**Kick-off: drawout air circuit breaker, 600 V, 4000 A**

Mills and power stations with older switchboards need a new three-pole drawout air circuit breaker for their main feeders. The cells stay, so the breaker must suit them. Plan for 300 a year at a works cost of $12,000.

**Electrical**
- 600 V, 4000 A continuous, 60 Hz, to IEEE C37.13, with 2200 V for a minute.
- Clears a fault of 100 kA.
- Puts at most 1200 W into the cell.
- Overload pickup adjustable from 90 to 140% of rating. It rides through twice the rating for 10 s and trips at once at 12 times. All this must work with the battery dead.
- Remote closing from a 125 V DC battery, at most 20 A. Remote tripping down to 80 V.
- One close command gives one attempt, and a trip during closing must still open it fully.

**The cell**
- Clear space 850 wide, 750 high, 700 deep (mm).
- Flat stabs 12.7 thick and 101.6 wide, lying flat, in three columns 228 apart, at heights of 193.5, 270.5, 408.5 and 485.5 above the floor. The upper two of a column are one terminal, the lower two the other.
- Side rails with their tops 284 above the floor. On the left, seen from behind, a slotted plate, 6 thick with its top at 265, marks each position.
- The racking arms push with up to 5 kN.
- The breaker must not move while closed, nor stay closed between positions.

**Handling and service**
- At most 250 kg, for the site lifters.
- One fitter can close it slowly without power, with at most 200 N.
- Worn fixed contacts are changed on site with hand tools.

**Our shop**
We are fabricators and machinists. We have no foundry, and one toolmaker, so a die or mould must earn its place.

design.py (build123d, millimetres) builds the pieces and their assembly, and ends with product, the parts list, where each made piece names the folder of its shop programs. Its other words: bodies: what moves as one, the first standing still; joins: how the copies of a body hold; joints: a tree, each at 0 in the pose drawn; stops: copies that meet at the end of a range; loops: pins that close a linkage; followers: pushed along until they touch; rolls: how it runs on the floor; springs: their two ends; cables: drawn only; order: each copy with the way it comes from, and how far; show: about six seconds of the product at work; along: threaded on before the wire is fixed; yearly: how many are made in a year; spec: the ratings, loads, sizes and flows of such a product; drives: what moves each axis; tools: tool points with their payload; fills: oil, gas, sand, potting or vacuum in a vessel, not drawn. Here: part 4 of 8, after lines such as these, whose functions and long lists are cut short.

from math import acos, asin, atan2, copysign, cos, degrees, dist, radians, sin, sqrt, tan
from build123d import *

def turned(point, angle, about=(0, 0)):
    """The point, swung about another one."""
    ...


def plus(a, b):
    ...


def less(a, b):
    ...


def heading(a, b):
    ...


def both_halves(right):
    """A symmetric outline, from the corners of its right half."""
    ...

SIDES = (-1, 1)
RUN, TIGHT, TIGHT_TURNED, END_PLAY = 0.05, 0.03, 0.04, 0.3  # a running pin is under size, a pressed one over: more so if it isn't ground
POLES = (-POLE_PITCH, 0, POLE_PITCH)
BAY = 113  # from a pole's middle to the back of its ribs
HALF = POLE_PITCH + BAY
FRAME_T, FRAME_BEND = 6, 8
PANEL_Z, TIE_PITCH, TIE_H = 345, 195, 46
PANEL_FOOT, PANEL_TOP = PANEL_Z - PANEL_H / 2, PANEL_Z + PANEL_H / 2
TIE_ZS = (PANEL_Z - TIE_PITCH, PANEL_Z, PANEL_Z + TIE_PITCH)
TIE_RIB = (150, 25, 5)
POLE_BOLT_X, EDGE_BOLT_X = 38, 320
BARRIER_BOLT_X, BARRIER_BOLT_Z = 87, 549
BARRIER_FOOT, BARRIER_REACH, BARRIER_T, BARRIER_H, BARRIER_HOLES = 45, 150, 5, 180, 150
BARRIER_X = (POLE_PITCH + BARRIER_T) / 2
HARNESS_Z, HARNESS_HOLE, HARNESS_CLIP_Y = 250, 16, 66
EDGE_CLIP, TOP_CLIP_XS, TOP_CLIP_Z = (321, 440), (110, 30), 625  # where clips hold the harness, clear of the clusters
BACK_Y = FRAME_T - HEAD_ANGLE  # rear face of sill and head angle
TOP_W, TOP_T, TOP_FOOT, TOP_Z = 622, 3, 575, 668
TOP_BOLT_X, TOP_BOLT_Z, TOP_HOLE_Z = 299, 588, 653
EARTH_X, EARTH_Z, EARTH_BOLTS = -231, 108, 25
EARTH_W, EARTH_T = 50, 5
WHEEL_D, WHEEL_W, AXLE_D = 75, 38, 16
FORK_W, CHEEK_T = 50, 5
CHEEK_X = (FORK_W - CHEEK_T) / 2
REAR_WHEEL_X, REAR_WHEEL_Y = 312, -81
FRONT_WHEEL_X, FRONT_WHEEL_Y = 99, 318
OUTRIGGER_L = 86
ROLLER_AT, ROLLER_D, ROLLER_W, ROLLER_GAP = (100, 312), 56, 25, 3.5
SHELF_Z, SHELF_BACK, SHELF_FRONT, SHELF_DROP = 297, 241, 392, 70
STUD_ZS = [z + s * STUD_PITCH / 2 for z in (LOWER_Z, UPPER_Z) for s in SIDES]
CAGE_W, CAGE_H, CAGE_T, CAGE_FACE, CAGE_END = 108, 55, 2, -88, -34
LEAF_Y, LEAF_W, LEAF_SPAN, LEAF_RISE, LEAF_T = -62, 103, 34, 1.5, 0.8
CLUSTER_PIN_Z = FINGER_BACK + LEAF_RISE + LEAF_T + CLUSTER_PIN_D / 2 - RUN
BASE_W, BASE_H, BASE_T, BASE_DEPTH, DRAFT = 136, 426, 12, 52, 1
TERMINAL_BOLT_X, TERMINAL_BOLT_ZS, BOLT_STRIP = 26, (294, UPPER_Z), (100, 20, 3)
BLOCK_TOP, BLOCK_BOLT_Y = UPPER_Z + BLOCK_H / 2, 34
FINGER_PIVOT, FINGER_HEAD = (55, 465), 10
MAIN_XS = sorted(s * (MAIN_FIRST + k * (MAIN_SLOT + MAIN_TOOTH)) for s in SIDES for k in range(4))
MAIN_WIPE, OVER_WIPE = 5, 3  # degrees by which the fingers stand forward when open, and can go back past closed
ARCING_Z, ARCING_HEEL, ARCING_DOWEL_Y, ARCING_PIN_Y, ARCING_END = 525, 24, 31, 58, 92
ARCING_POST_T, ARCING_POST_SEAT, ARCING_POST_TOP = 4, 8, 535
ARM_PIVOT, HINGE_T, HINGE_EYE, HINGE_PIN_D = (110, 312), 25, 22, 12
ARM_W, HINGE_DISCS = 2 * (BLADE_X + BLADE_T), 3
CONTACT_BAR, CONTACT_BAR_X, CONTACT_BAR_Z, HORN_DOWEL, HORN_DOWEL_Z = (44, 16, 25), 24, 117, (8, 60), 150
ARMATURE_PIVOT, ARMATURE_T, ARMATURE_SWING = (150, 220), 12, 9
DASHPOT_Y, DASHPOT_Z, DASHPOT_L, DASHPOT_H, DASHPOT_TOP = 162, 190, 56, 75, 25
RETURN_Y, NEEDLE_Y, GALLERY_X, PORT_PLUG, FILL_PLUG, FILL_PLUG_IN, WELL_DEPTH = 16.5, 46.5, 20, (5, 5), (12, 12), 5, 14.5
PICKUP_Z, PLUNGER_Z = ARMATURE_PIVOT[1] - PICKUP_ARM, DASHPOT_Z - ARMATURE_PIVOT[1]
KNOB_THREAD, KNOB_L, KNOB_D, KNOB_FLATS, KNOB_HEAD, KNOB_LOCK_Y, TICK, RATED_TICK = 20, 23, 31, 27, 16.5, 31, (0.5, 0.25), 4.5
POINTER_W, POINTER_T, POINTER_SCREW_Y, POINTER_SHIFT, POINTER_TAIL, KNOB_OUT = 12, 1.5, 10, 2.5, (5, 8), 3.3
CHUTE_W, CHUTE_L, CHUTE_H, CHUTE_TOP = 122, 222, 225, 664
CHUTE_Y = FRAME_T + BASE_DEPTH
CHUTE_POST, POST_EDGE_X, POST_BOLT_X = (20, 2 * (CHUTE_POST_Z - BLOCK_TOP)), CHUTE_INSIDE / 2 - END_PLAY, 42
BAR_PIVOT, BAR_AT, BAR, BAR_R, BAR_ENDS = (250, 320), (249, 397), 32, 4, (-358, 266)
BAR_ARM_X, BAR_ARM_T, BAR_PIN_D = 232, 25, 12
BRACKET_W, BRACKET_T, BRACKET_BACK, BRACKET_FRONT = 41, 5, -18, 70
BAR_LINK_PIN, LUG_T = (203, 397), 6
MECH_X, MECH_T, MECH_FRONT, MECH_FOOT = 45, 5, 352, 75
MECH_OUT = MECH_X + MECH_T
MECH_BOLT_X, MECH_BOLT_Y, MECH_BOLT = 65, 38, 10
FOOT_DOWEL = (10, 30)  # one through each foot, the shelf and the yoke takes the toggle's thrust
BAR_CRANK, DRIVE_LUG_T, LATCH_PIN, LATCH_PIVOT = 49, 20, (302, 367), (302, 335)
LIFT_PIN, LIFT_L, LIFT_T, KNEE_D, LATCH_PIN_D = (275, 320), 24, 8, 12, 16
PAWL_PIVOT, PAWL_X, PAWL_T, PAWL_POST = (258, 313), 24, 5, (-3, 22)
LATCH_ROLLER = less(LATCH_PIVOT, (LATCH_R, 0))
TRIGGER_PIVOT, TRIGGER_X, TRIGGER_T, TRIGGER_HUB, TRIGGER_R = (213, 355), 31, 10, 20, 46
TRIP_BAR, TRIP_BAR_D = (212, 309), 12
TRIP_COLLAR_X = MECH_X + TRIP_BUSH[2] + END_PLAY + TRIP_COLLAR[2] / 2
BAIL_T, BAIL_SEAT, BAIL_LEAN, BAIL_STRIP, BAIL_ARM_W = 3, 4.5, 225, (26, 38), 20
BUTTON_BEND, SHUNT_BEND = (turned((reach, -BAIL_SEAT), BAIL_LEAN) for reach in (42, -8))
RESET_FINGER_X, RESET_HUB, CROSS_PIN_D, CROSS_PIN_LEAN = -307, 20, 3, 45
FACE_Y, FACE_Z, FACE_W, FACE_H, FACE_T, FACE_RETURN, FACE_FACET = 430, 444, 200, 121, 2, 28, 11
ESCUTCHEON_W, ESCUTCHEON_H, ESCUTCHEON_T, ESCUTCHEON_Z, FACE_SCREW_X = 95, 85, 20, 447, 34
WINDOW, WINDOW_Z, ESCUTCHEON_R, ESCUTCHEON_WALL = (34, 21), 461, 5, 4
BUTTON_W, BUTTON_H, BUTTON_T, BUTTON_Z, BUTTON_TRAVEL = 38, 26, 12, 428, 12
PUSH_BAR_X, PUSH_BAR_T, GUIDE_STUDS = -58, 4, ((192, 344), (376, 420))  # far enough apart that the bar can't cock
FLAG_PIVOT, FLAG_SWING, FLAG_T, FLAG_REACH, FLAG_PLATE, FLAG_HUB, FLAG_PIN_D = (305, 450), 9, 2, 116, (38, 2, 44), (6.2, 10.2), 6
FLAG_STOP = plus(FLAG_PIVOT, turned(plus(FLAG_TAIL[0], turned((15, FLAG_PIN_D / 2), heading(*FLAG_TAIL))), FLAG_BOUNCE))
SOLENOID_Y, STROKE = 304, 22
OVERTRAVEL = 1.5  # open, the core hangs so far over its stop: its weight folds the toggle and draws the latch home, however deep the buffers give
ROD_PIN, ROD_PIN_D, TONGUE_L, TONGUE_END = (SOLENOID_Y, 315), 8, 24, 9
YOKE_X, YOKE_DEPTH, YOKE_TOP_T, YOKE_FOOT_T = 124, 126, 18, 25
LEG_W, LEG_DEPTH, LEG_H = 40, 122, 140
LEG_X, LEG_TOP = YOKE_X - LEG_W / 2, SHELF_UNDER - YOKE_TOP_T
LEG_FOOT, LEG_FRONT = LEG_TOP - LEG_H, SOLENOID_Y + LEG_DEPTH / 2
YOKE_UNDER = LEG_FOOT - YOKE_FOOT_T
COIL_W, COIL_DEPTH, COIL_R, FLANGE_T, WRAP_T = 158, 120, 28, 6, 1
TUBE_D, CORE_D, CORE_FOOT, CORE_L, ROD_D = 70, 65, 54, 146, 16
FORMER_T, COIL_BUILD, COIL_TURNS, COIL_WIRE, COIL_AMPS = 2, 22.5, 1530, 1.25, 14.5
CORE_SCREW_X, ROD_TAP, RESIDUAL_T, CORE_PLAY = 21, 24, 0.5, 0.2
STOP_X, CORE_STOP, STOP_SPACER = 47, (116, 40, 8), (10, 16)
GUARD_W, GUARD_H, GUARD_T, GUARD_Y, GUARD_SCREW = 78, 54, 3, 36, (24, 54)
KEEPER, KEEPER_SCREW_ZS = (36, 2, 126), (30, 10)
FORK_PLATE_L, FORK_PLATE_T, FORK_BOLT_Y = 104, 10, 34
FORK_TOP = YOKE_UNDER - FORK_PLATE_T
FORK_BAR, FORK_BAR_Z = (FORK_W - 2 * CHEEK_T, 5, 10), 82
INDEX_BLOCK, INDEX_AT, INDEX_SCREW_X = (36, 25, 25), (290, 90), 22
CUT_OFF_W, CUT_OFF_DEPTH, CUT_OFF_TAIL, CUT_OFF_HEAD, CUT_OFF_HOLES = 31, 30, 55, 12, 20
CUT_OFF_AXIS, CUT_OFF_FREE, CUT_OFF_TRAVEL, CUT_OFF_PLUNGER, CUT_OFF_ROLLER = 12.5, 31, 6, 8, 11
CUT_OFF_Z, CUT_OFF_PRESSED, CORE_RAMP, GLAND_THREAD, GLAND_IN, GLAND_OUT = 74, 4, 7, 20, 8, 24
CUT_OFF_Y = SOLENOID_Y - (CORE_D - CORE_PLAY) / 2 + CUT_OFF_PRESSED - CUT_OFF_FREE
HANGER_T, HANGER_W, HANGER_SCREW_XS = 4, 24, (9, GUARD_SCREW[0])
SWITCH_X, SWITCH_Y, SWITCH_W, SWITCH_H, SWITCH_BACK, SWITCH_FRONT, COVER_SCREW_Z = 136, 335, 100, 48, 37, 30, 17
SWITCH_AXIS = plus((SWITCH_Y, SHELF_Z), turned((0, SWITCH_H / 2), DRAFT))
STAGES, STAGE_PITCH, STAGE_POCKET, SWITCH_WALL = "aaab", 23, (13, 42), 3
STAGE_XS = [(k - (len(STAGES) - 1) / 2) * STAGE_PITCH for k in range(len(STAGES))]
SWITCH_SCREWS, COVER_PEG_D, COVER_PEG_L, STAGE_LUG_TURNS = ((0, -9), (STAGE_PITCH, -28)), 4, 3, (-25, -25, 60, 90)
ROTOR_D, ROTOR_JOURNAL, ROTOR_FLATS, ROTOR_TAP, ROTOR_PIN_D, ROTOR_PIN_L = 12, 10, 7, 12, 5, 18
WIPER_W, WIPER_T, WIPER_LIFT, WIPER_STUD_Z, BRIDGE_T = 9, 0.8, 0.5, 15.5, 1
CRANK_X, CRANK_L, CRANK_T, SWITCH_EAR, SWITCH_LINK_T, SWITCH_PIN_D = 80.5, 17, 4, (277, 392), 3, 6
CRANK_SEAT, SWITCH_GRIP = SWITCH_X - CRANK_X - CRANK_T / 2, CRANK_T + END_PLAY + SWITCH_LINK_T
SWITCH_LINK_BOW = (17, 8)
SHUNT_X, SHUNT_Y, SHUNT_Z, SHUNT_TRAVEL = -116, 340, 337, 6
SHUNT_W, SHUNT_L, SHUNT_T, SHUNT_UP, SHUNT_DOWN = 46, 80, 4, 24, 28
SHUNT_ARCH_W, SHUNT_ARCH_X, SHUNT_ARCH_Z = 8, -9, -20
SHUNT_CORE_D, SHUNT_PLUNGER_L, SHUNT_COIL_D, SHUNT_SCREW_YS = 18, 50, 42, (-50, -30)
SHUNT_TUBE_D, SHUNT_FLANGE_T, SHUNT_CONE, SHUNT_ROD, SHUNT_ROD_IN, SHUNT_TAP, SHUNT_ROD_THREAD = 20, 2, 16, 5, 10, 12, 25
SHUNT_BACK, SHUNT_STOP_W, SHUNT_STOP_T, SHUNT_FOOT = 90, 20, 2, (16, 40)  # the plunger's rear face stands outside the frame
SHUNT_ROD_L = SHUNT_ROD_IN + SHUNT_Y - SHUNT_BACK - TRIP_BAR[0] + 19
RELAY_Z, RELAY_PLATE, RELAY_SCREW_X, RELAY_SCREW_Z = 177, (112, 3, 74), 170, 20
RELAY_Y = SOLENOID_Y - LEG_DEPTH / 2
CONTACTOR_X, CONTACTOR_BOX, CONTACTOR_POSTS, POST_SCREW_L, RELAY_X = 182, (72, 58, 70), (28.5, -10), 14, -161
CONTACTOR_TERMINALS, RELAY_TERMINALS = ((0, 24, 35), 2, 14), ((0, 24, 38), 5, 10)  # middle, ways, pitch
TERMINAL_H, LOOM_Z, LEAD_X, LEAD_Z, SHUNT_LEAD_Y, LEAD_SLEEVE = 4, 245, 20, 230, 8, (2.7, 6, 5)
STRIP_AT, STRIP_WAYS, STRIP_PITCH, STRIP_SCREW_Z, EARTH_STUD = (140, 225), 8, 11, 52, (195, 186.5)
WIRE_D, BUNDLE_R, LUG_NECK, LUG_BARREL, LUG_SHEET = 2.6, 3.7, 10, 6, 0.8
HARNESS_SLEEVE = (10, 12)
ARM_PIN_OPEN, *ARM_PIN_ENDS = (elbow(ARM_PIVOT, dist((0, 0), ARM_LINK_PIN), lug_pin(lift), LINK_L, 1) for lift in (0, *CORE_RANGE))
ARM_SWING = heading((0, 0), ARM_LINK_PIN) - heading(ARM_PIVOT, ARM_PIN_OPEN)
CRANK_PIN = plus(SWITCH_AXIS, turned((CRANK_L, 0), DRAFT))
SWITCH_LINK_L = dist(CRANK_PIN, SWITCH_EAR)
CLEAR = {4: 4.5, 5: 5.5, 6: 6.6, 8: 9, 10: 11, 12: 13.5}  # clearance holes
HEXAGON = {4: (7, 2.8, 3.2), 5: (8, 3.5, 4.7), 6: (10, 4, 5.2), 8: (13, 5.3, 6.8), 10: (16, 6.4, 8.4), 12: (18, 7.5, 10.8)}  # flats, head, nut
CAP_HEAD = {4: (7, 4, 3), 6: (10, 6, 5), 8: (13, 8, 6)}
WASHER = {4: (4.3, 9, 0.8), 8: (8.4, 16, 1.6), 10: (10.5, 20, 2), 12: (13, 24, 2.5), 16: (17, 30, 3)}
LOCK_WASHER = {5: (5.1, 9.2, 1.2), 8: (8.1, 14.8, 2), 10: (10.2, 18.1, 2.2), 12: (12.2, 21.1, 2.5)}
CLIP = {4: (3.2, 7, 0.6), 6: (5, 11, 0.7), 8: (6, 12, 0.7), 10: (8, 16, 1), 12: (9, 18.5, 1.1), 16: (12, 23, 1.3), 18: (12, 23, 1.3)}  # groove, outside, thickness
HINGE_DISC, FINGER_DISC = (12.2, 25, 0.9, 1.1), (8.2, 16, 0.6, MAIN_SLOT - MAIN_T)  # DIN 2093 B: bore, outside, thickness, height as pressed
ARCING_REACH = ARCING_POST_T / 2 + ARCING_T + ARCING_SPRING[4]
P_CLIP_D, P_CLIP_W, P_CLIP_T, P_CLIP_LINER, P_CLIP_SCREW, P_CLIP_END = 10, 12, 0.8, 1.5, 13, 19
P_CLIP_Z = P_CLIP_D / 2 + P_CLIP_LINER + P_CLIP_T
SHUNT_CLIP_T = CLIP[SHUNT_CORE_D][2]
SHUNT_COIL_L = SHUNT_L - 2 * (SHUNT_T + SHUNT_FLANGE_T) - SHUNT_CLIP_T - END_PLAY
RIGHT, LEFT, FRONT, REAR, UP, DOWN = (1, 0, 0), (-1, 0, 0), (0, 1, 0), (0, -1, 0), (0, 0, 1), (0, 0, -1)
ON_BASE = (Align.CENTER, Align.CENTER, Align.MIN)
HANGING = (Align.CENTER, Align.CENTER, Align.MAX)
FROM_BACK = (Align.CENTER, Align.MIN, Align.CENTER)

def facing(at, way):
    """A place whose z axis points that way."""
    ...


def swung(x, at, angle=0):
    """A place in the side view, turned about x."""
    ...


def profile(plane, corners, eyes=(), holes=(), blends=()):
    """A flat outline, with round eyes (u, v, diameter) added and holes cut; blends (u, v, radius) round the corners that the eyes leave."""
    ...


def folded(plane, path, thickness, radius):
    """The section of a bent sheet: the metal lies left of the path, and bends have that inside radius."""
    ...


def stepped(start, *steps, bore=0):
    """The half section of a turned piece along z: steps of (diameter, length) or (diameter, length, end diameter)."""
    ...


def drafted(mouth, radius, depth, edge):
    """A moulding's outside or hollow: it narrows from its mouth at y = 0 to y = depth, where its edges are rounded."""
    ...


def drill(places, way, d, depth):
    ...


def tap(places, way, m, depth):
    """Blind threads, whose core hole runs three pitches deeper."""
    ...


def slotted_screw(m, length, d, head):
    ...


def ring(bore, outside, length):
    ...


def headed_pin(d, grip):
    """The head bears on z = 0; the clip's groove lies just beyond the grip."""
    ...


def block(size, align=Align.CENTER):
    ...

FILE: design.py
def make_faceplate():
    x = FACE_W / 2
    with BuildPart() as plate:
        extrude(folded(Plane.XY, both_halves(((x, -FACE_RETURN), (x, -FACE_FACET), (x - FACE_FACET, 0))), FACE_T, FACE_T), FACE_H / 2, both=True)
        with BuildSketch(Plane.XZ), Locations((0, ESCUTCHEON_Z - FACE_Z)):
            RectangleRounded(BUTTON_W + 6, ESCUTCHEON_H - 13, 2)
            with GridLocations(2 * FACE_SCREW_X, 1, 2, 1):
                Circle(CLEAR[5] / 2)
        extrude(amount=FACE_T, mode=Mode.SUBTRACT)
    return plate.part


def make_escutcheon():
    screws = [(s * FACE_SCREW_X, 0, 0) for s in SIDES]
    with BuildPart() as cover:
        with BuildSketch(Plane.XZ):
            RectangleRounded(ESCUTCHEON_W + 2, ESCUTCHEON_H + 2, 9)
        extrude(amount=-ESCUTCHEON_T)
        fillet(cover.edges().group_by(Axis.Y)[-1], ESCUTCHEON_R)
        with BuildSketch(Plane.XZ):
            RectangleRounded(BUTTON_W + 12, ESCUTCHEON_H - 11, 6)
        extrude(amount=ESCUTCHEON_WALL - ESCUTCHEON_T, mode=Mode.SUBTRACT)
        with BuildSketch(Plane.XZ):
            with Locations((0, WINDOW_Z - ESCUTCHEON_Z)):
                RectangleRounded(*WINDOW, 3)
            with Locations((0, BUTTON_Z - ESCUTCHEON_Z)):
                RectangleRounded(BUTTON_W + 2, BUTTON_H + 2, 3)
        extrude(amount=-ESCUTCHEON_T, mode=Mode.SUBTRACT)
        drill(screws, FRONT, CLEAR[5], ESCUTCHEON_T)
    return cover.part


# ---------------------------------------------------------------- closing solenoid and front wheels


def make_yoke_top():
    screws = [(s * CORE_SCREW_X, 0, 0) for s in SIDES]
    with BuildPart() as plate:
        Box(2 * YOKE_X, YOKE_DEPTH, YOKE_TOP_T, align=HANGING)
        Hole(ROD_D / 2 + 1)
        drill([(s * MECH_BOLT_X, t * MECH_BOLT_Y, 0) for s in SIDES for t in SIDES], DOWN, MECH_BOLT, YOKE_TOP_T)
        drill([(s * MECH_BOLT_X, 0, 0) for s in SIDES], DOWN, FOOT_DOWEL[0], YOKE_TOP_T)
        drill(screws, DOWN, CLEAR[8], YOKE_TOP_T)
        drill(screws, DOWN, 15, CAP_HEAD[8][1] + 1)
    return plate.part


def make_yoke_leg():
    with BuildPart() as leg:
        Box(LEG_W, LEG_DEPTH, LEG_H, align=ON_BASE)
        tap([(0, s * FORK_BOLT_Y, 0) for s in SIDES], UP, 10, 24)
        for m, z in zip((8, 5), KEEPER_SCREW_ZS):
            tap([(0, LEG_DEPTH / 2, z)], REAR, m, 12)
        tap([(0, -LEG_DEPTH / 2, RELAY_Z - LEG_FOOT + s * RELAY_SCREW_Z) for s in SIDES], FRONT, 6, 12)
        tap([(0, -LEG_DEPTH / 2, LOOM_Z + P_CLIP_SCREW - LEG_FOOT)], FRONT, 5, 10)
    return leg.part


def make_yoke_foot():
    """One half, from the solenoid's axis; the gap between the halves stops eddy currents round the core."""
    y = YOKE_DEPTH / 2
    holes = [(0, 0, TUBE_D + 0.2), (STOP_X, 0, 8)] + [(LEG_X, s * FORK_BOLT_Y, CLEAR[10]) for s in SIDES]
    holes += [(*GUARD_SCREW, 5)] + [(x, -GUARD_SCREW[1], 5) for x in HANGER_SCREW_XS]
    with BuildPart() as foot:
        extrude(profile(Plane.XY, ((1.5, -y, 2), (YOKE_X + 1, -y, 3), (YOKE_X + 1, y, 3), (1.5, y, 2)), holes=holes), YOKE_FOOT_T)
    return foot.part


def make_fixed_core():
    with BuildPart() as core:
        Cylinder((CORE_D + 3 * TIGHT) / 2, LEG_TOP - CORE_FOOT - CORE_L - STROKE, align=HANGING)
        chamfer(core.edges().sort_by(Axis.Z)[0], 1)
        Hole(ROD_D / 2 + 0.25)
        tap([(s * CORE_SCREW_X, 0, 0) for s in SIDES], DOWN, 8, 19)
    return core.part


def make_moving_core():
    """The cone at its foot is the cut-off switch's ramp."""
    d, length = CORE_D - CORE_PLAY, CORE_L - RESIDUAL_T
    with BuildPart() as core:
        revolve(stepped(0, (d - 2 * CUT_OFF_PRESSED, CORE_RAMP, d), (d, length - CORE_RAMP - 1), (d, 1, d - 2)), Axis.Z)
        tap([(0, 0, length)], DOWN, 12, ROD_TAP)
    return core.part


def make_residual_washer():
    """Brass between the cores, so that they part when the current stops."""
    return ring(12.2, CORE_D - 5, RESIDUAL_T)


def make_push_rod():
    """From its shoulder, which clamps the residual washer. Its tongue stands between the lever's cheeks."""
    eye = ROD_PIN[1] - CORE_FOOT - CORE_L
    with BuildPart() as rod:
        revolve(stepped(-20, (10, 1, 12), (12, 16), (9.5, 3), (ROD_D, eye + TONGUE_END - 2), (ROD_D, 2, ROD_D - 4)), Axis.Z)
        with Locations(*[(s * (LIFT_T + ROD_D) / 2, 0, eye + TONGUE_END) for s in SIDES]):
            Box(ROD_D, ROD_D, TONGUE_L, align=HANGING, mode=Mode.SUBTRACT)
        drill([(-ROD_D / 2, 0, eye)], RIGHT, ROD_PIN_D - TIGHT, ROD_D)
    return rod.part


def make_core_tube():
    return ring(CORE_D, TUBE_D, LEG_TOP - YOKE_UNDER)


def coil_layer(outside, inside):
    """What lies between two distances from the closing coil's outer face."""
    with BuildPart() as layer:
        with BuildSketch():
            for off, mode in ((outside, Mode.ADD), (inside, Mode.SUBTRACT)):
                RectangleRounded(COIL_W + 2 * off, COIL_DEPTH + 2 * off, COIL_R + off, mode=mode)
        extrude(amount=LEG_H - 2 * FLANGE_T)
    return layer.part


def make_coil_former():
    """It insulates the winding from the core's brass tube."""
    return coil_layer(-COIL_BUILD, -COIL_BUILD - FORMER_T)


def make_closing_coil():
    """8.7 ohms: 125 V DC for a third of a second, or for half a second if the core sticks."""
    with BuildPart() as coil:
        add(coil_layer(0, -COIL_BUILD))
        fillet([edge for end in coil.faces().filter_by(Plane.XY) for edge in end.outer_wire().edges()], 6)
    return coil.part


def make_coil_wrap():
    """Varnished glass cloth round the closing coil; the two leads come out through it."""
    with BuildPart() as wrap:
        add(coil_layer(WRAP_T, 0))
        drill([(s * LEAD_X, 0, LEAD_Z - LEG_FOOT - FLANGE_T) for s in SIDES], REAR, LEAD_SLEEVE[1], COIL_DEPTH)
    return wrap.part


def make_coil_flange():
    with BuildPart() as flange:
        Box(2 * (YOKE_X - LEG_W) - 0.5, YOKE_DEPTH, FLANGE_T, align=ON_BASE)
        fillet(flange.edges().filter_by(Axis.Z), 4)
        Hole(TUBE_D / 2 + 0.25)
    return flange.part


def make_core_stop():
    with BuildPart() as stop:
        Box(*CORE_STOP, align=HANGING)
        fillet(stop.edges().filter_by(Axis.Z), 6)
        with GridLocations(2 * STOP_X, 1, 2, 1):
            Hole(CLEAR[8] / 2)
    return stop.part


def make_stop_spacer():
    return ring(*STOP_SPACER, YOKE_UNDER - CORE_FOOT + OVERTRAVEL)


def make_core_guard():
    """From the solenoid's axis, under the yoke."""
    with BuildPart() as guard:
        extrude(folded(Plane.YZ, ((YOKE_DEPTH / 2, 0), (GUARD_Y, 0), (GUARD_Y, -GUARD_H)), GUARD_T, GUARD_T), GUARD_W / 2, both=True)
        drill([(s * GUARD_SCREW[0], GUARD_SCREW[1], 0) for s in SIDES], DOWN, CLEAR[5], GUARD_T)
    return guard.part


def make_cut_off_hanger():
    """From the yoke's underside, over the cut-off switch's plunger and screws."""
    back, drop = -CUT_OFF_AXIS - HANGER_T, CUT_OFF_Z - YOKE_UNDER
    with BuildPart() as hanger:
        extrude(folded(Plane.XZ, ((HANGER_SCREW_XS[1] + 8, 0), (back, 0), (back, drop - CUT_OFF_W / 2 - 2)), HANGER_T, HANGER_T), HANGER_W / 2, both=True)
        drill([(x, SOLENOID_Y - GUARD_SCREW[1] - CUT_OFF_Y, 0) for x in HANGER_SCREW_XS], DOWN, CLEAR[5], HANGER_T)
        drill([(back, 0, drop + s * CUT_OFF_HOLES / 2) for s in SIDES], RIGHT, 4, HANGER_T)
    return hanger.part


def cut_off_body():
    """From its back, between the screws. The plunger points to +y."""
    with BuildPart() as body:
        with BuildSketch(), Locations((0, (CUT_OFF_HEAD - CUT_OFF_TAIL) / 2)):
            RectangleRounded(CUT_OFF_W, CUT_OFF_TAIL + CUT_OFF_HEAD, 2)
        extrude(amount=CUT_OFF_DEPTH)
        with Locations((0, -CUT_OFF_TAIL / 2 - 3, CUT_OFF_DEPTH)):  # lid
            Box(CUT_OFF_W - 3, CUT_OFF_TAIL - 12, 1, mode=Mode.SUBTRACT)
        drill([(s * CUT_OFF_HOLES / 2, 0, 0) for s in SIDES], UP, 4.3, CUT_OFF_DEPTH)
        drill([(0, -CUT_OFF_TAIL, CUT_OFF_DEPTH / 2)], FRONT, GLAND_THREAD, GLAND_IN + 1)
        drill([(0, CUT_OFF_HEAD, CUT_OFF_AXIS)], REAR, CUT_OFF_PLUNGER + 0.2, CUT_OFF_TRAVEL + 9)
    return body.part


def cut_off_plunger():
    """As it stands in the body when free."""
    with BuildPart() as plunger:
        with Locations(facing((0, CUT_OFF_HEAD - 8, CUT_OFF_AXIS), FRONT)):
            Cylinder(CUT_OFF_PLUNGER / 2, CUT_OFF_FREE - 0.6 * CUT_OFF_ROLLER - CUT_OFF_HEAD + 8, align=ON_BASE)
        with Locations((0, CUT_OFF_FREE - CUT_OFF_ROLLER / 2, CUT_OFF_AXIS)):
            Cylinder(CUT_OFF_ROLLER / 2, 4)
    return plunger.part


def cable_gland():
    """From its shoulder. Its insert grips two wires."""
    with BuildPart() as gland:
        revolve(stepped(-GLAND_IN, (GLAND_THREAD, GLAND_IN), (GLAND_THREAD - 1, 8), (23, GLAND_OUT - 12), (23, 4, 16)), Axis.Z)
        for z, height in ((0, 5), (8, 9)):
            with BuildSketch(Plane.XY.offset(z)):
                RegularPolygon(12, 6, major_radius=False)
            extrude(amount=height)
        with GridLocations(2 * WIRE_D, 1, 2, 1):
            Hole(WIRE_D / 2 + RUN)
    return gland.part


def make_leg_plate():
    with BuildPart() as plate:
        with Locations((0, 0, 2)):
            Box(*KEEPER, align=(Align.CENTER, Align.MIN, Align.MIN))
        for d, z in zip((CLEAR[8], CLEAR[5]), KEEPER_SCREW_ZS):
            drill([(0, 0, z)], FRONT, d, KEEPER[1])
    return plate.part


def make_fork_plate():
    with BuildPart() as plate:
        Box(FORK_W, FORK_PLATE_L, FORK_PLATE_T, align=ON_BASE)
        drill([(LEG_X - FRONT_WHEEL_X, s * FORK_BOLT_Y, 0) for s in SIDES], UP, CLEAR[10], FORK_PLATE_T)
    return plate.part


def fork_cheek(hole):
    back, front = (SOLENOID_Y + s * FORK_PLATE_L / 2 - FRONT_WHEEL_Y for s in SIDES)
    top = FORK_TOP - WHEEL_D / 2
    with BuildPart() as cheek:
        corners = ((back, top), (back, top - 22, 8), (-16, -18, 10), (18, -18, 10), (front, top - 26, 8), (front, top))
        extrude(profile(Plane.YZ, corners, holes=[(0, 0, hole)]), CHEEK_T / 2, both=True)
    return cheek.part


def make_outer_fork_cheek():
    return fork_cheek(AXLE_D + 0.2)


def make_inner_fork_cheek():
    return fork_cheek(12.2)


def make_fork_bar():
    return block(FORK_BAR)


def make_index_block():
    with BuildPart() as piece:
        Box(*INDEX_BLOCK, align=(Align.MIN, Align.CENTER, Align.CENTER))
        drill([(INDEX_BLOCK[0], 0, 0)], LEFT, 10, 24)
        drill([(INDEX_SCREW_X, 0, 0)], UP, 5, INDEX_BLOCK[2])
    return piece.part


def make_index_pin():
    """Its point stands out toward the cell's wall; a screw clamps its shank."""
    with BuildPart() as pin:
        revolve(stepped(-22, (10 - RUN, 22), (18, 5), (18, 12, 6)), Axis.Z)
    return pin.part


# ---------------------------------------------------------------- auxiliary switch, each piece from the middle of the rotor


def switch_outside(depth):
    return drafted((SWITCH_W, SWITCH_H), 3, depth, 1.5)


def switch_half(depth, side):
    """Case and cover part on the rotor's axis: each has a pocket for every stage, and half of both bearings."""
    with BuildPart() as half:
        add(switch_outside(side * depth))
        pocket = drafted(STAGE_POCKET, 2, side * (depth - SWITCH_WALL), 0.8)
        with Locations(*[(x, 0) for x in STAGE_XS]):
            add(pocket, mode=Mode.SUBTRACT)
        for d, reach in ((ROTOR_JOURNAL + END_PLAY, SWITCH_W / 2), (ROTOR_D + 1, STAGE_XS[-1])):
            drill([(-reach, 0, 0)], RIGHT, d, 2 * reach)
    return half.part

def make_switch_case():
    with BuildPart() as case:
        add(switch_half(SWITCH_BACK, -1))
        drill([(x, -SWITCH_BACK, s * WIPER_STUD_Z) for x in STAGE_XS for s in SIDES], FRONT, CLEAR[4], SWITCH_WALL)
        drill([(s * STAGE_PITCH, 0, -COVER_SCREW_Z) for s in SIDES], REAR, COVER_PEG_D + 0.2, COVER_PEG_L + 1)
        tap([(0, 0, COVER_SCREW_Z)], REAR, 5, 12)
        tap([(x, *plus((0, -SWITCH_H / 2), turned((y, 0), -DRAFT))) for x, y in SWITCH_SCREWS], (0, *turned((0, 1), -DRAFT)), 5, 12)
    return case.part


def make_switch_cover():
    with BuildPart() as cover:
        add(switch_half(SWITCH_FRONT, 1))
        with Locations(*[facing((s * STAGE_PITCH, 0, -COVER_SCREW_Z), REAR) for s in SIDES]):
            Cylinder(COVER_PEG_D / 2, COVER_PEG_L, align=ON_BASE)
        drill([(0, 0, COVER_SCREW_Z)], FRONT, CLEAR[5], SWITCH_FRONT)
    return cover.part


def make_switch_finger():
    """A silvered leaf, which the rotor's pin wipes and lifts against 1.5 N."""
    floor, z = SWITCH_WALL - SWITCH_BACK, ROTOR_PIN_L / 2 - WIPER_LIFT
    with BuildPart() as finger:
        extrude(folded(Plane.YZ, ((floor, WIPER_STUD_Z + 4), (floor, z), (6, z), plus((6, z), turned((6, 0), 20))), WIPER_T, 2 * WIPER_T), WIPER_W / 2, both=True)
        drill([(0, floor, WIPER_STUD_Z)], FRONT, 4.2, WIPER_T)
    return finger.part


def rotor_pins():
    """Their places along the rotor."""
    return [facing((0, 0, -x), RIGHT if stage == "a" else FRONT) for x, stage in zip(STAGE_XS, STAGES)]


def turned_rotor():
    """Its shoulders run between the case's end walls."""
    shoulder, end = STAGE_XS[-1] + STAGE_POCKET[0] / 2 - END_PLAY, CRANK_SEAT + CRANK_T - 0.2
    with BuildPart() as rotor:
        revolve(stepped(-SWITCH_W / 2, (ROTOR_JOURNAL - 1, 0.5, ROTOR_JOURNAL), (ROTOR_JOURNAL, SWITCH_W / 2 - shoulder - 0.5), (ROTOR_D, 2 * shoulder),
                        (ROTOR_JOURNAL, end - shoulder - 0.5), (ROTOR_JOURNAL, 0.5, ROTOR_JOURNAL - 1)), Axis.Z)
        tap([(0, 0, end)], DOWN, 4, ROTOR_TAP)
    return rotor.part


def make_switch_rotor():
    """Two flats at +z carry the crank."""
    with BuildPart() as rotor:
        add(turned_rotor())
        with Locations(*[(s * (ROTOR_FLATS + ROTOR_D) / 2, 0, CRANK_SEAT) for s in SIDES]):
            Box(ROTOR_D, ROTOR_D, CRANK_T, align=ON_BASE, mode=Mode.SUBTRACT)
        with Locations(*rotor_pins()):
            Hole(ROTOR_PIN_D / 2)
    return rotor.part


def make_rotor_pin():
    """From its middle, where a knurl keeps it in the rotor."""
    d = ROTOR_PIN_D + 2 * TIGHT
    with BuildPart() as pin:
        revolve(stepped(-ROTOR_PIN_L / 2, (d - 2, 1, d), (d, ROTOR_PIN_L - 2), (d, 1, d - 2)), Axis.Z)
    return pin.part


def make_stage_bridge():
    """It joins the lower studs of two stages."""
    with BuildPart() as bridge:
        with BuildSketch():
            SlotCenterToCenter(STAGE_PITCH, 9)
            with GridLocations(STAGE_PITCH, 1, 2, 1):
                Circle(CLEAR[4] / 2, mode=Mode.SUBTRACT)
        extrude(amount=BRIDGE_T)
    return bridge.part


def make_switch_crank():
    with BuildPart() as crank:
        extrude(profile(Plane.YZ, ((0, -10), (CRANK_L, -7), (CRANK_L, 7), (0, 10)), [(0, 0, 20), (CRANK_L, 0, 14)], [(CRANK_L, 0, SWITCH_PIN_D)]), CRANK_T / 2, both=True)
        with BuildSketch(Plane.YZ):
            Circle(ROTOR_JOURNAL / 2 + 0.1)
            Rectangle(ROTOR_FLATS + 0.2, ROTOR_D, mode=Mode.INTERSECT)
        extrude(amount=CRANK_T, both=True, mode=Mode.SUBTRACT)
    return crank.part


def make_switch_link():
    """From the crank's pin. It is bowed round the crank's screw, which it nears as the crossbar strikes its buffers."""
    r, (along, aside) = SWITCH_PIN_D, SWITCH_LINK_BOW
    eyes = ((0, 0), (SWITCH_LINK_L, 0))
    with BuildPart() as piece:
        with BuildSketch(Plane.YZ):
            with BuildLine():
                FilletPolyline(eyes[0], (along, -aside), eyes[1], radius=4 * r)
                offset(amount=r)
            make_face()
            with Locations(*eyes):
                Circle(r / 2, mode=Mode.SUBTRACT)
        extrude(amount=SWITCH_LINK_T / 2, both=True)
    return piece.part


def make_switch_pin():
    return headed_pin(SWITCH_PIN_D, SWITCH_GRIP)


# ---------------------------------------------------------------- controls; shunt trip pieces from the middle of its front face


def make_shunt_frame():
    """The plunger passes through its rear wall, so that the flux enters from the side and pulls only toward the core."""
    path = ((-SHUNT_L, SHUNT_UP), (-SHUNT_L, -SHUNT_DOWN), (0, -SHUNT_DOWN), (0, SHUNT_UP))
    with BuildPart() as frame:
        extrude(folded(Plane.YZ, path, SHUNT_T, SHUNT_T), SHUNT_W / 2, both=True)
        drill([(0, 0, 0)], REAR, SHUNT_TUBE_D + 0.3, SHUNT_L)
        drill([(5 - SHUNT_W / 2, 0, SHUNT_UP - 5)], REAR, 3, SHUNT_T)
        drill([(SHUNT_ARCH_X, 0, SHUNT_ARCH_Z)], REAR, SHUNT_ARCH_W, SHUNT_T)
        with Locations((SHUNT_ARCH_X, 0, SHUNT_ARCH_Z)):  # an arched window runs round the front bend
            Box(SHUNT_ARCH_W, 3 * SHUNT_T, SHUNT_DOWN, align=(Align.CENTER, Align.MAX, Align.MAX), mode=Mode.SUBTRACT)
        drill([(0, y, -SHUNT_DOWN) for y in SHUNT_SCREW_YS], UP, CLEAR[5], SHUNT_T)
    return frame.part


def make_shunt_stop():
    """The plunger's back stop: stainless, so that it doesn't stick there."""
    under = -SHUNT_DOWN - SHUNT_STOP_T
    back, front = -SHUNT_BACK - SHUNT_STOP_T, (SHUNT_FOOT[1] - SHUNT_L) / 2
    with BuildPart() as stop:
        extrude(folded(Plane.YZ, ((back, SHUNT_STOP_W / 2), (back, under), (front, under)), SHUNT_STOP_T, SHUNT_STOP_T), SHUNT_STOP_W / 2, both=True)
        drill([(0, back, 0)], FRONT, SHUNT_ROD + 2, SHUNT_STOP_T)
        drill([(0, y, under) for y in SHUNT_SCREW_YS], UP, CLEAR[5], SHUNT_STOP_T)
    return stop.part


def make_shunt_foot():
    with BuildPart() as foot:
        Box(*SHUNT_FOOT, SHUNT_Z - SHUNT_DOWN - SHUNT_STOP_T - SHELF_Z, align=ON_BASE)
        with Locations(*[(0, y + SHUNT_L / 2) for y in SHUNT_SCREW_YS]):
            Hole(2.5)
    return foot.part


def make_shunt_core():
    """Collar and clip hold it in the frame against the plunger's blow. Its hollow cone raises the pull at the start of the stroke."""
    length, cone = SHUNT_BACK - SHUNT_PLUNGER_L - SHUNT_TRAVEL, (SHUNT_CONE - SHUNT_ROD) / 2
    d, seat, groove = SHUNT_CORE_D - 0.2, SHUNT_T + RUN, SHUNT_CLIP_T + RUN
    with BuildPart() as core:
        revolve(stepped(-1.5, (23, 1.5), (SHUNT_TUBE_D, seat), (CLIP[SHUNT_CORE_D][0], groove), (d, length - seat - groove), bore=SHUNT_ROD), Axis.Z)
        revolve(stepped(length - cone, (SHUNT_ROD, cone, SHUNT_CONE)), Axis.Z, mode=Mode.SUBTRACT)
    return core.part


def make_shunt_plunger():
    """From its rear face."""
    cone = (SHUNT_CONE - SHUNT_ROD) / 2
    with BuildPart() as plunger:
        revolve(stepped(-SHUNT_PLUNGER_L - cone, (SHUNT_ROD - 0.6, cone, SHUNT_CONE - 0.6), (SHUNT_CORE_D - 0.3, SHUNT_PLUNGER_L)), Axis.Z)
        tap([(0, 0, 0)], DOWN, SHUNT_ROD, SHUNT_TAP)
    return plunger.part


def make_shunt_rod():
    """From the plunger's rear face. The nut on its far end pulls the trip bail."""
    with BuildPart() as rod:
        revolve(stepped(-SHUNT_ROD_IN, (SHUNT_ROD, SHUNT_ROD_L)), Axis.Z)
        chamfer(rod.edges().filter_by(GeomType.CIRCLE), 0.5)
    return rod.part


def make_shunt_tube():
    """The spool's barrel: it insulates the winding and guides the plunger."""
    return ring(SHUNT_CORE_D, SHUNT_TUBE_D, SHUNT_BACK - SHUNT_T - SHUNT_CLIP_T - END_PLAY)


def make_shunt_flange():
    return ring(SHUNT_TUBE_D + 0.2, SHUNT_COIL_D, SHUNT_FLANGE_T)


def make_shunt_coil():
    """96 ohms: 125 V DC for a twentieth of a second."""
    return ring(SHUNT_TUBE_D + 0.2, SHUNT_COIL_D - 2 * WRAP_T, SHUNT_COIL_L)


def make_shunt_wrap():
    with BuildPart() as wrap:
        add(ring(SHUNT_COIL_D - 2 * WRAP_T, SHUNT_COIL_D, SHUNT_COIL_L))
        drill([(0, 0, SHUNT_COIL_L / 2 + s * SHUNT_LEAD_Y) for s in SIDES], LEFT, LEAD_SLEEVE[1], SHUNT_COIL_D)
    return wrap.part


def make_relay_plate():
    """From the middle of the leg that carries it."""
    with BuildPart() as plate:
        with Locations((RELAY_PLATE[0] / 2 - 16, 0, 0)):
            Box(*RELAY_PLATE, align=FROM_BACK)
        fillet(plate.edges().filter_by(Axis.Y), 4)
        for x, d in ((0, CLEAR[6]), (RELAY_SCREW_X - LEG_X, CLEAR[5])):
            drill([(x, 0, s * RELAY_SCREW_Z) for s in SIDES], FRONT, d, RELAY_PLATE[1])
    return plate.part


def terminal_row(row, way):
    """Screw terminals along x, between barriers."""
    middle, ways, pitch = row
    with Locations(facing(middle, way)):
        with GridLocations(pitch, 1, ways, 1):
            Cylinder(0.35 * pitch, TERMINAL_H, align=ON_BASE)
        with GridLocations(pitch, 1, ways + 1, 1):
            Box(1, pitch + 2, TERMINAL_H + 2, align=ON_BASE)


def contactor_base():
    """Its coil's terminals are on top, its contact's on the front."""
    with BuildPart() as base:
        Box(*CONTACTOR_BOX, align=FROM_BACK)
        fillet(base.edges().filter_by(Axis.Y), 3)
        with Locations((0, CONTACTOR_BOX[1], 26)), GridLocations(22, 1, 3, 1):  # arc chambers
            Box(18, 30, 22, mode=Mode.SUBTRACT)
        drill([(RELAY_SCREW_X - CONTACTOR_X, 0, s * RELAY_SCREW_Z) for s in SIDES], FRONT, 5, 12)
        terminal_row(CONTACTOR_TERMINALS, UP)
    return base.part


def contactor_magnet():
    """The open frame on the contactor's front: the clapper with its two contact fingers, and its return spring between them."""
    with BuildPart() as magnet:
        extrude(folded(Plane.XZ, both_halves(((21, -20), (21, 9), (15, 17))), 2.5, 3), -16)
        extrude(profile(Plane.XZ, both_halves(((7, 23, 2), (7, 12), (17, 12, 5), (17, -4), (8, -4), (8, 5, 7)))), -12)
        with BuildSketch(Plane.XZ.offset(-12)), Locations((0, -9)), GridLocations(27, 1, 2, 1):
            RectangleRounded(9, 30, 3)
        extrude(amount=-3)
        with Locations(*[facing((s * x, y, z), FRONT) for s in SIDES for x, y, z in ((13.5, 15, 1), (11, 12, 9.5))]):
            add(slotted_screw(4, 3, 6.5, 3))
        with Locations(facing((0, 0, -5), FRONT)):
            Cylinder(6, 18, align=ON_BASE)
        extrude(profile(Plane.XZ, ((4, 6), (-4, 6), (-4, -22), (-13, -24, 2), (-8, -37, 2), (4, -28))), -4)
        with BuildSketch(Plane.XZ), Locations((0, -21)):
            SlotOverall(19, 13, rotation=90)
        extrude(amount=-20)
    return magnet.part


def anti_pump_relay():
    with BuildPart() as relay:
        with Locations((0, 0, 5)):
            Box(53, 87, 66, align=FROM_BACK)
        fillet(relay.edges().filter_by(Axis.Z), 2)
        with Locations(facing((-10, 87, -15), FRONT)):  # the cover's screw
            Cylinder(5.5, 2, align=ON_BASE)
            Cylinder(3, 7, align=ON_BASE)
        drill([(-17, 87, 15)], REAR, 6, 5)
        drill([(-RELAY_SCREW_X - RELAY_X, 0, s * RELAY_SCREW_Z) for s in SIDES], FRONT, 5, 12)
        terminal_row(RELAY_TERMINALS, UP)
    return relay.part


def terminal_strip():
    with BuildPart() as strip:
        Box(2 * STRIP_SCREW_Z + 12, 28, 6, align=ON_BASE)
        with GridLocations(STRIP_PITCH, 1, STRIP_WAYS + 1, 1):  # barriers
            Box(2, 28, 15, align=ON_BASE)
        with GridLocations(STRIP_PITCH, 14, STRIP_WAYS, 2):  # screws
            Cylinder(3.5, 10, align=ON_BASE)
        with GridLocations(2 * STRIP_SCREW_Z, 1, 2, 1):
            Hole(CLEAR[4] / 2)
    return strip.part


def ring_terminal(hole, outside, conductor=2.4):
    """The ring lies on z = 0 and the wire leaves along x."""
    barrel = conductor / 2 + LUG_SHEET
    neck = ((0, 0.3 - barrel), (LUG_NECK + 2, 0.3 - barrel), (LUG_NECK + 2, barrel - 0.3), (0, barrel - 0.3))
    with BuildPart() as terminal:
        extrude(profile(Plane.XY, neck, [(0, 0, outside)], [(0, 0, hole)]), LUG_SHEET)
        with BuildSketch(Plane.YZ.offset(LUG_NECK)), Locations((0, barrel)):
            Circle(barrel)
            Circle(conductor / 2, mode=Mode.SUBTRACT)
        extrude(amount=LUG_BARREL)
    return terminal.part


def cable_bush(hole, length):
    with BuildPart() as piece:
        revolve(stepped(-2, (hole + 4, 2), (hole, length), bore=hole - 3), Axis.Z)
    return piece.part


def harness_sleeve():
    """From its first end, bent as the harness hangs."""
    bore, outside = HARNESS_SLEEVE
    with BuildPart() as sleeve:
        with BuildLine() as path:
            ThreePointArc(*[Vector(at) - Vector(SLEEVED[0]) for at in SLEEVED])
        with BuildSketch(Plane(path.line @ 0, z_dir=path.line % 0)):
            Circle(outside / 2)
            Circle(bore / 2, mode=Mode.SUBTRACT)
        sweep()
    return sleeve.part


def grommet(hole, wall):
    with BuildPart() as piece:
        revolve(stepped(-2, (hole, 2, hole + 2), (hole, wall), (hole + 4, 2), bore=hole - 4), Axis.Z)
    return piece.part


# ---------------------------------------------------------------- where each copy stands; copies count from -x to +x


def each_pole(places):
    places = list(places)
    return [Pos(x, 0, 0) * at for x in POLES for at in places]


def in_chutes(places):
    return each_pole(Pos(0, CHUTE_Y, CHUTE_TOP) * at for at in places)


def in_dashpots(*ys, z=DASHPOT_Z, way=FRONT):
    return each_pole(facing((0, y, z), way) for y in ys)


def in_valves(x):
    return each_pole([facing((x, DASHPOT_Y + NEEDLE_Y, DASHPOT_Z), RIGHT)])


def in_armatures(y):
    return [at * facing((0, y, PLUNGER_Z), REAR) for at in ARMATURES]


def rib(pole, side):
    return Location((pole + side * BAY, 0, PANEL_Z), (0, 90 - 90 * side, 0))


def across(at, grip=0, x=0):
    """A pin along +x, whose grip is centred on x."""
    return facing((x - grip / 2, *at), RIGHT)


def lifted(places, by):
    return [at * Pos(0, 0, by) for at in places]


def clipped(pins, grip):
    return lifted(pins, grip + END_PLAY + RUN / 2)


def clipped_twice(pins, d, grip):
    """The clips at both ends of plain pins."""
    reach = (grip + END_PLAY + RUN) / 2
    return [at * Pos(0, 0, z) for at in pins for z in (-reach - CLIP[d][2], reach)]


def stacked(places, disc, count):
    """Disc springs in series: the first stands on its rim."""
    return [at * Pos(0, 0, (k + k % 2) * disc[3]) * Rot(180 * (k % 2), 0, 0) for at in places for k in range(count)]


def hooked(x, pin, d, toward):
    """A tension spring, from the rim of one pin toward another."""
    return facing((x, *plus(pin, turned((d / 2, 0), heading(pin, toward)))), (0, *less(toward, pin)))


def behind_relays(x):
    return [facing((s * x, RELAY_Y - RELAY_PLATE[1], RELAY_Z + t * RELAY_SCREW_Z), REAR) for s in SIDES for t in SIDES]


def point(at, x=0, y=0, z=0):
    return tuple((at * Pos(x, y, z)).position)


CORNERS = [facing((s * x, y, z), REAR) for x, y, z in ((TOP_BOLT_X, BACK_Y - TOP_T, TOP_BOLT_Z), (EDGE_BOLT_X, 0, TIE_ZS[2])) for s in SIDES]
EDGE_SEATS = [facing((s * EDGE_BOLT_X, 0, z), REAR) for s in SIDES for z in TIE_ZS[:2]]
EARTH_SEATS = [facing((EARTH_X + s * EARTH_BOLTS / 2, BACK_Y - EARTH_T, EARTH_Z), REAR) for s in SIDES]
POLE_SEATS = each_pole(facing((s * POLE_BOLT_X, 0, z), REAR) for z in TIE_ZS for s in SIDES)
TERMINAL_SEATS = each_pole(facing((s * TERMINAL_BOLT_X, FRAME_T - BOLT_STRIP[2], z), REAR) for z in TERMINAL_BOLT_ZS for s in SIDES)
FOOT_SEATS = [Pos(s * MECH_BOLT_X, SOLENOID_Y + t * MECH_BOLT_Y, SHELF_Z + MECH_T) for s in SIDES for t in SIDES]
WHEELS = [facing((s * x, y, WHEEL_D / 2), (s, 0, 0)) for x, y in ((REAR_WHEEL_X, REAR_WHEEL_Y), (FRONT_WHEEL_X, FRONT_WHEEL_Y)) for s in SIDES]
ROLLERS = [facing((s * HALF, *ROLLER_AT), (s, 0, 0)) for s in SIDES]
CLUSTERS, ROWS = each_pole(Pos(0, 0, z) for z in STUD_ZS), (Rot(0, 0, 0), Rot(0, 180, 0))
CLUSTER_PINS = [at * across((LEAF_Y, s * CLUSTER_PIN_Z), CAGE_W) for at in CLUSTERS for s in (1, -1)]
MAIN_FINGERS = each_pole(swung(x, FINGER_PIVOT, MAIN_WIPE) for x in MAIN_XS)
ARCING_FINGERS = each_pole(Location((s * ARCING_POST_T / 2, ARCING_HEEL, ARCING_Z), (0, 90 - 90 * s, 0)) for s in SIDES)
ARCING_PINS = each_pole([across((ARCING_PIN_Y, ARCING_Z), 2 * ARCING_REACH)])
ARMS = each_pole([swung(0, ARM_PIVOT, -ARM_SWING)])
LINKS = each_pole([swung(0, ARM_PIN_OPEN, heading(ARM_PIN_OPEN, BAR_LINK_PIN))])
HINGE_PINS = [at * across((0, z), ARM_W) for at in ARMS for z in (0, CONTACT_BAR_Z)]
HINGE_SHOULDERS = lifted(HINGE_PINS, ARM_W + HINGE_DISCS * HINGE_DISC[3])
POST_SEATS = each_pole(Pos(s * POST_BOLT_X, BLOCK_BOLT_Y, BLOCK_TOP + CHUTE_POST[1]) for s in SIDES)
ARMATURES = each_pole([swung(0, ARMATURE_PIVOT, -ARMATURE_SWING)])
BAR_PINS = [facing((s * (BAR_ARM_X - BRACKET_W / 2), *BAR_PIVOT), (s, 0, 0)) for s in SIDES]
GUIDES = [facing((-MECH_OUT, *at), LEFT) for at in GUIDE_STUDS]
TRUNNIONS = [facing((s * MECH_OUT, *LATCH_PIVOT), (-s, 0, 0)) for s in SIDES]
PAWL_SHAFTS = [facing((s * MECH_OUT, *PAWL_PIVOT), (-s, 0, 0)) for s in SIDES]
TRIP_COLLARS = [swung(s * TRIP_COLLAR_X, TRIP_BAR, CROSS_PIN_LEAN) for s in SIDES]
FLAG_PINS = [across(at) for at in (FLAG_PIVOT, FLAG_STOP)]
LATCH_ROLLERS = [facing((s * (TRIGGER_X + TRIGGER_T / 2), *LATCH_ROLLER), (s, 0, 0)) for s in SIDES]
SHUNT_AXIS = facing((SHUNT_X, SHUNT_Y, SHUNT_Z), REAR)
SHUNT_SPOOL = SHUNT_AXIS * Pos(0, 0, SHUNT_T + SHUNT_CLIP_T + END_PLAY / 2)
SHUNT_NUT = facing((SHUNT_X, TRIP_BAR[0] + SHUNT_BEND[0] - BAIL_T - 0.1 - 11.5, SHUNT_Z), FRONT)
EARTH_LUG = Plane((HALF - FRAME_T, *EARTH_STUD), x_dir=REAR, z_dir=LEFT).location
HARNESS_CLIP = Plane((HALF - FRAME_T, HARNESS_CLIP_Y, HARNESS_Z), x_dir=UP, z_dir=LEFT).location
P_CLIPS = [HARNESS_CLIP] + [Plane((s * LEG_X, RELAY_Y, LOOM_Z), x_dir=UP, z_dir=REAR).location for s in SIDES]
P_CLIPS += [Plane((EDGE_CLIP[0], 0, EDGE_CLIP[1]), x_dir=LEFT, z_dir=REAR).location]
P_CLIPS += [Plane((x, BACK_Y - TOP_T, TOP_CLIP_Z), x_dir=UP, z_dir=REAR).location for x in TOP_CLIP_XS]
COIL_LEADS = [facing((s * LEAD_X, SOLENOID_Y - COIL_DEPTH / 2, LEAD_Z), REAR) for s in SIDES]
SHUNT_LEADS = [facing(point(SHUNT_SPOOL, WRAP_T - SHUNT_COIL_D / 2, 0, SHUNT_FLANGE_T + SHUNT_COIL_L / 2 - s * SHUNT_LEAD_Y), LEFT) for s in SIDES]
KNOB_LOCKS = each_pole([facing((0, DASHPOT_Y + KNOB_LOCK_Y, PICKUP_Z - KNOB_THREAD / 2), DOWN)])
POINTERS = each_pole([Pos(0, DASHPOT_Y + POINTER_SCREW_Y, DASHPOT_Z + DASHPOT_TOP - DASHPOT_H)])
CUT_OFF = Plane((-CUT_OFF_AXIS, CUT_OFF_Y, CUT_OFF_Z), x_dir=DOWN, z_dir=RIGHT).location
GLAND = CUT_OFF * facing((0, -CUT_OFF_TAIL, CUT_OFF_DEPTH / 2), REAR)
SWITCH = swung(SWITCH_X, SWITCH_AXIS, DRAFT)
ROTOR = SWITCH * facing((0, 0, 0), LEFT)
UPPER_STUDS, LOWER_STUDS = ([SWITCH * facing((x, -SWITCH_BACK, s * WIPER_STUD_Z), REAR) for x in STAGE_XS] for s in (1, -1))
SWITCH_LUGS = lifted([at * Rot(0, 0, turn) for at, turn in zip(UPPER_STUDS, STAGE_LUG_TURNS)] + lifted(LOWER_STUDS[-1:], BRIDGE_T), HEXAGON[4][2])
SWITCH_PINS = [facing((CRANK_X + CRANK_T / 2 - SWITCH_GRIP, *at), RIGHT) for at in (SWITCH_EAR, CRANK_PIN)]

# The harness comes through the panel, is clipped to its right edge and its top plate, and fans out above the clusters to its ring lugs.
SLEEVED = ((288, -32, 516), (272, -39, 527), (253, -47, 535))
HARNESS = [*[(HALF - FRAME_T - P_CLIP_Z, HARNESS_CLIP_Y + y, HARNESS_Z) for y in (10, 0, -10)], *[(EDGE_BOLT_X, y, HARNESS_Z) for y in (32, 14, -4)],
           (321, -24, 272), (320, -36, 322), (320, -31, 360), (321, -16, 392), (321, -8.5, 415),
           *[(EDGE_CLIP[0], -P_CLIP_Z, EDGE_CLIP[1] + z) for z in (-12, 0, 12)],
           (319, -10, 468), (312, -18, 487), (300, -28, 504), *[tuple(Edge.make_three_point_arc(*SLEEVED) @ (k / 4)) for k in range(5)],
           (234, -56, 541), (213, -59, 555), (192, -58, 576), (172, -54, 598), (154, -51, 614), (137, -49.5, 623),
           *[(x + along, BACK_Y - TOP_T - P_CLIP_Z, TOP_CLIP_Z) for x in TOP_CLIP_XS for along in (12, 0, -12)]]
TAILS = [  # colour, and the way on from the end of the bundle
    ("dark red", [(-14, -50, 641), (-44, -50, 641)]),
    ("black", [(-14, -66, 653), (-44, -66, 653)]),
    ("dark orange", [(-14, -66, 639), (-44, -66, 639)]),
    ("dark blue", [(-14, -66, 611), (-44, -66, 611)]),
    ("brown", [(-14, -66, 597), (-44, -66, 597)]),
    ("dark yellow", [(-14, -50, 609), (-44, -50, 609)]),
    ("grey", [(-14, -50, 625), (-44, -50, 625)]),
    ("dark green", [(-14, -66, 625), (-44, -66, 625)]),
]
HARNESS_LUGS = [Plane(way[-1], x_dir=(way[-2][0] - way[-1][0], 0, way[-2][2] - way[-1][2]), z_dir=REAR).location for _, way in TAILS]

PLACES = {
    # Rear panel
    "Sill": [Pos(0, BACK_Y, PANEL_FOOT)],
    "Left edge upright": [rib(POLES[0], -1)],
    "Right edge upright": [rib(POLES[2], 1)],
    "Left centre upright": [rib(POLES[1], -1)],
    "Right centre upright": [rib(POLES[1], 1)],
    "Upright": [rib(POLES[0], 1), rib(POLES[2], -1)],
    "Tie": each_pole(Pos(0, 0, z) for z in TIE_ZS),
    "Tie rib": each_pole(Pos(0, -TIE_RIB[1] / 2, PANEL_Z + s * (TIE_H / 2 - 0.5)) for s in SIDES),
    "Head angle": [Pos(0, BACK_Y, PANEL_TOP)],
    "Top plate": [Pos(0, BACK_Y, TOP_Z)],
    "Top bolt": [facing((s * TOP_BOLT_X, BACK_Y + FRAME_T, TOP_BOLT_Z), FRONT) for s in SIDES],
    "Lifting lug": [Location((s * HALF, FRAME_T, TIE_ZS[2]), (0, 90 - 90 * s, 0)) for s in SIDES],
    "Lug bolt": [facing((s * EDGE_BOLT_X, 2 * FRAME_T, TIE_ZS[2]), FRONT) for s in SIDES],
    "Corner washer": CORNERS,
    "Corner nut": lifted(CORNERS, LOCK_WASHER[12][2]),
    "Phase barrier": [Location((s * BARRIER_X, FRAME_T, BARRIER_BOLT_Z - BARRIER_HOLES / 2), (0, 90 - 90 * s, 0)) for s in SIDES],
    "Barrier bolt": [facing((s * BARRIER_BOLT_X, FRAME_T + BARRIER_T, BARRIER_BOLT_Z), FRONT) for s in SIDES],
    "Square nut": [facing((s * BARRIER_BOLT_X, 0, BARRIER_BOLT_Z), REAR) for s in SIDES],
    "Earth shoe": [Pos(EARTH_X, BACK_Y, EARTH_Z)],
    "Earth bolt": [facing((EARTH_X + s * EARTH_BOLTS / 2, BACK_Y + FRAME_T, EARTH_Z), FRONT) for s in SIDES],
    "Earth washer": EARTH_SEATS,
    "Earth nut": lifted(EARTH_SEATS, WASHER[10][2]),
    "Outer outrigger cheek": [Pos(s * (REAR_WHEEL_X + CHEEK_X), REAR_WHEEL_Y, WHEEL_D / 2) for s in SIDES],
    "Inner outrigger cheek": [Pos(s * (REAR_WHEEL_X - CHEEK_X), REAR_WHEEL_Y, WHEEL_D / 2) for s in SIDES],
    "Outrigger cap": [Pos(s * REAR_WHEEL_X, BACK_Y - OUTRIGGER_L / 2, PANEL_FOOT) for s in SIDES],
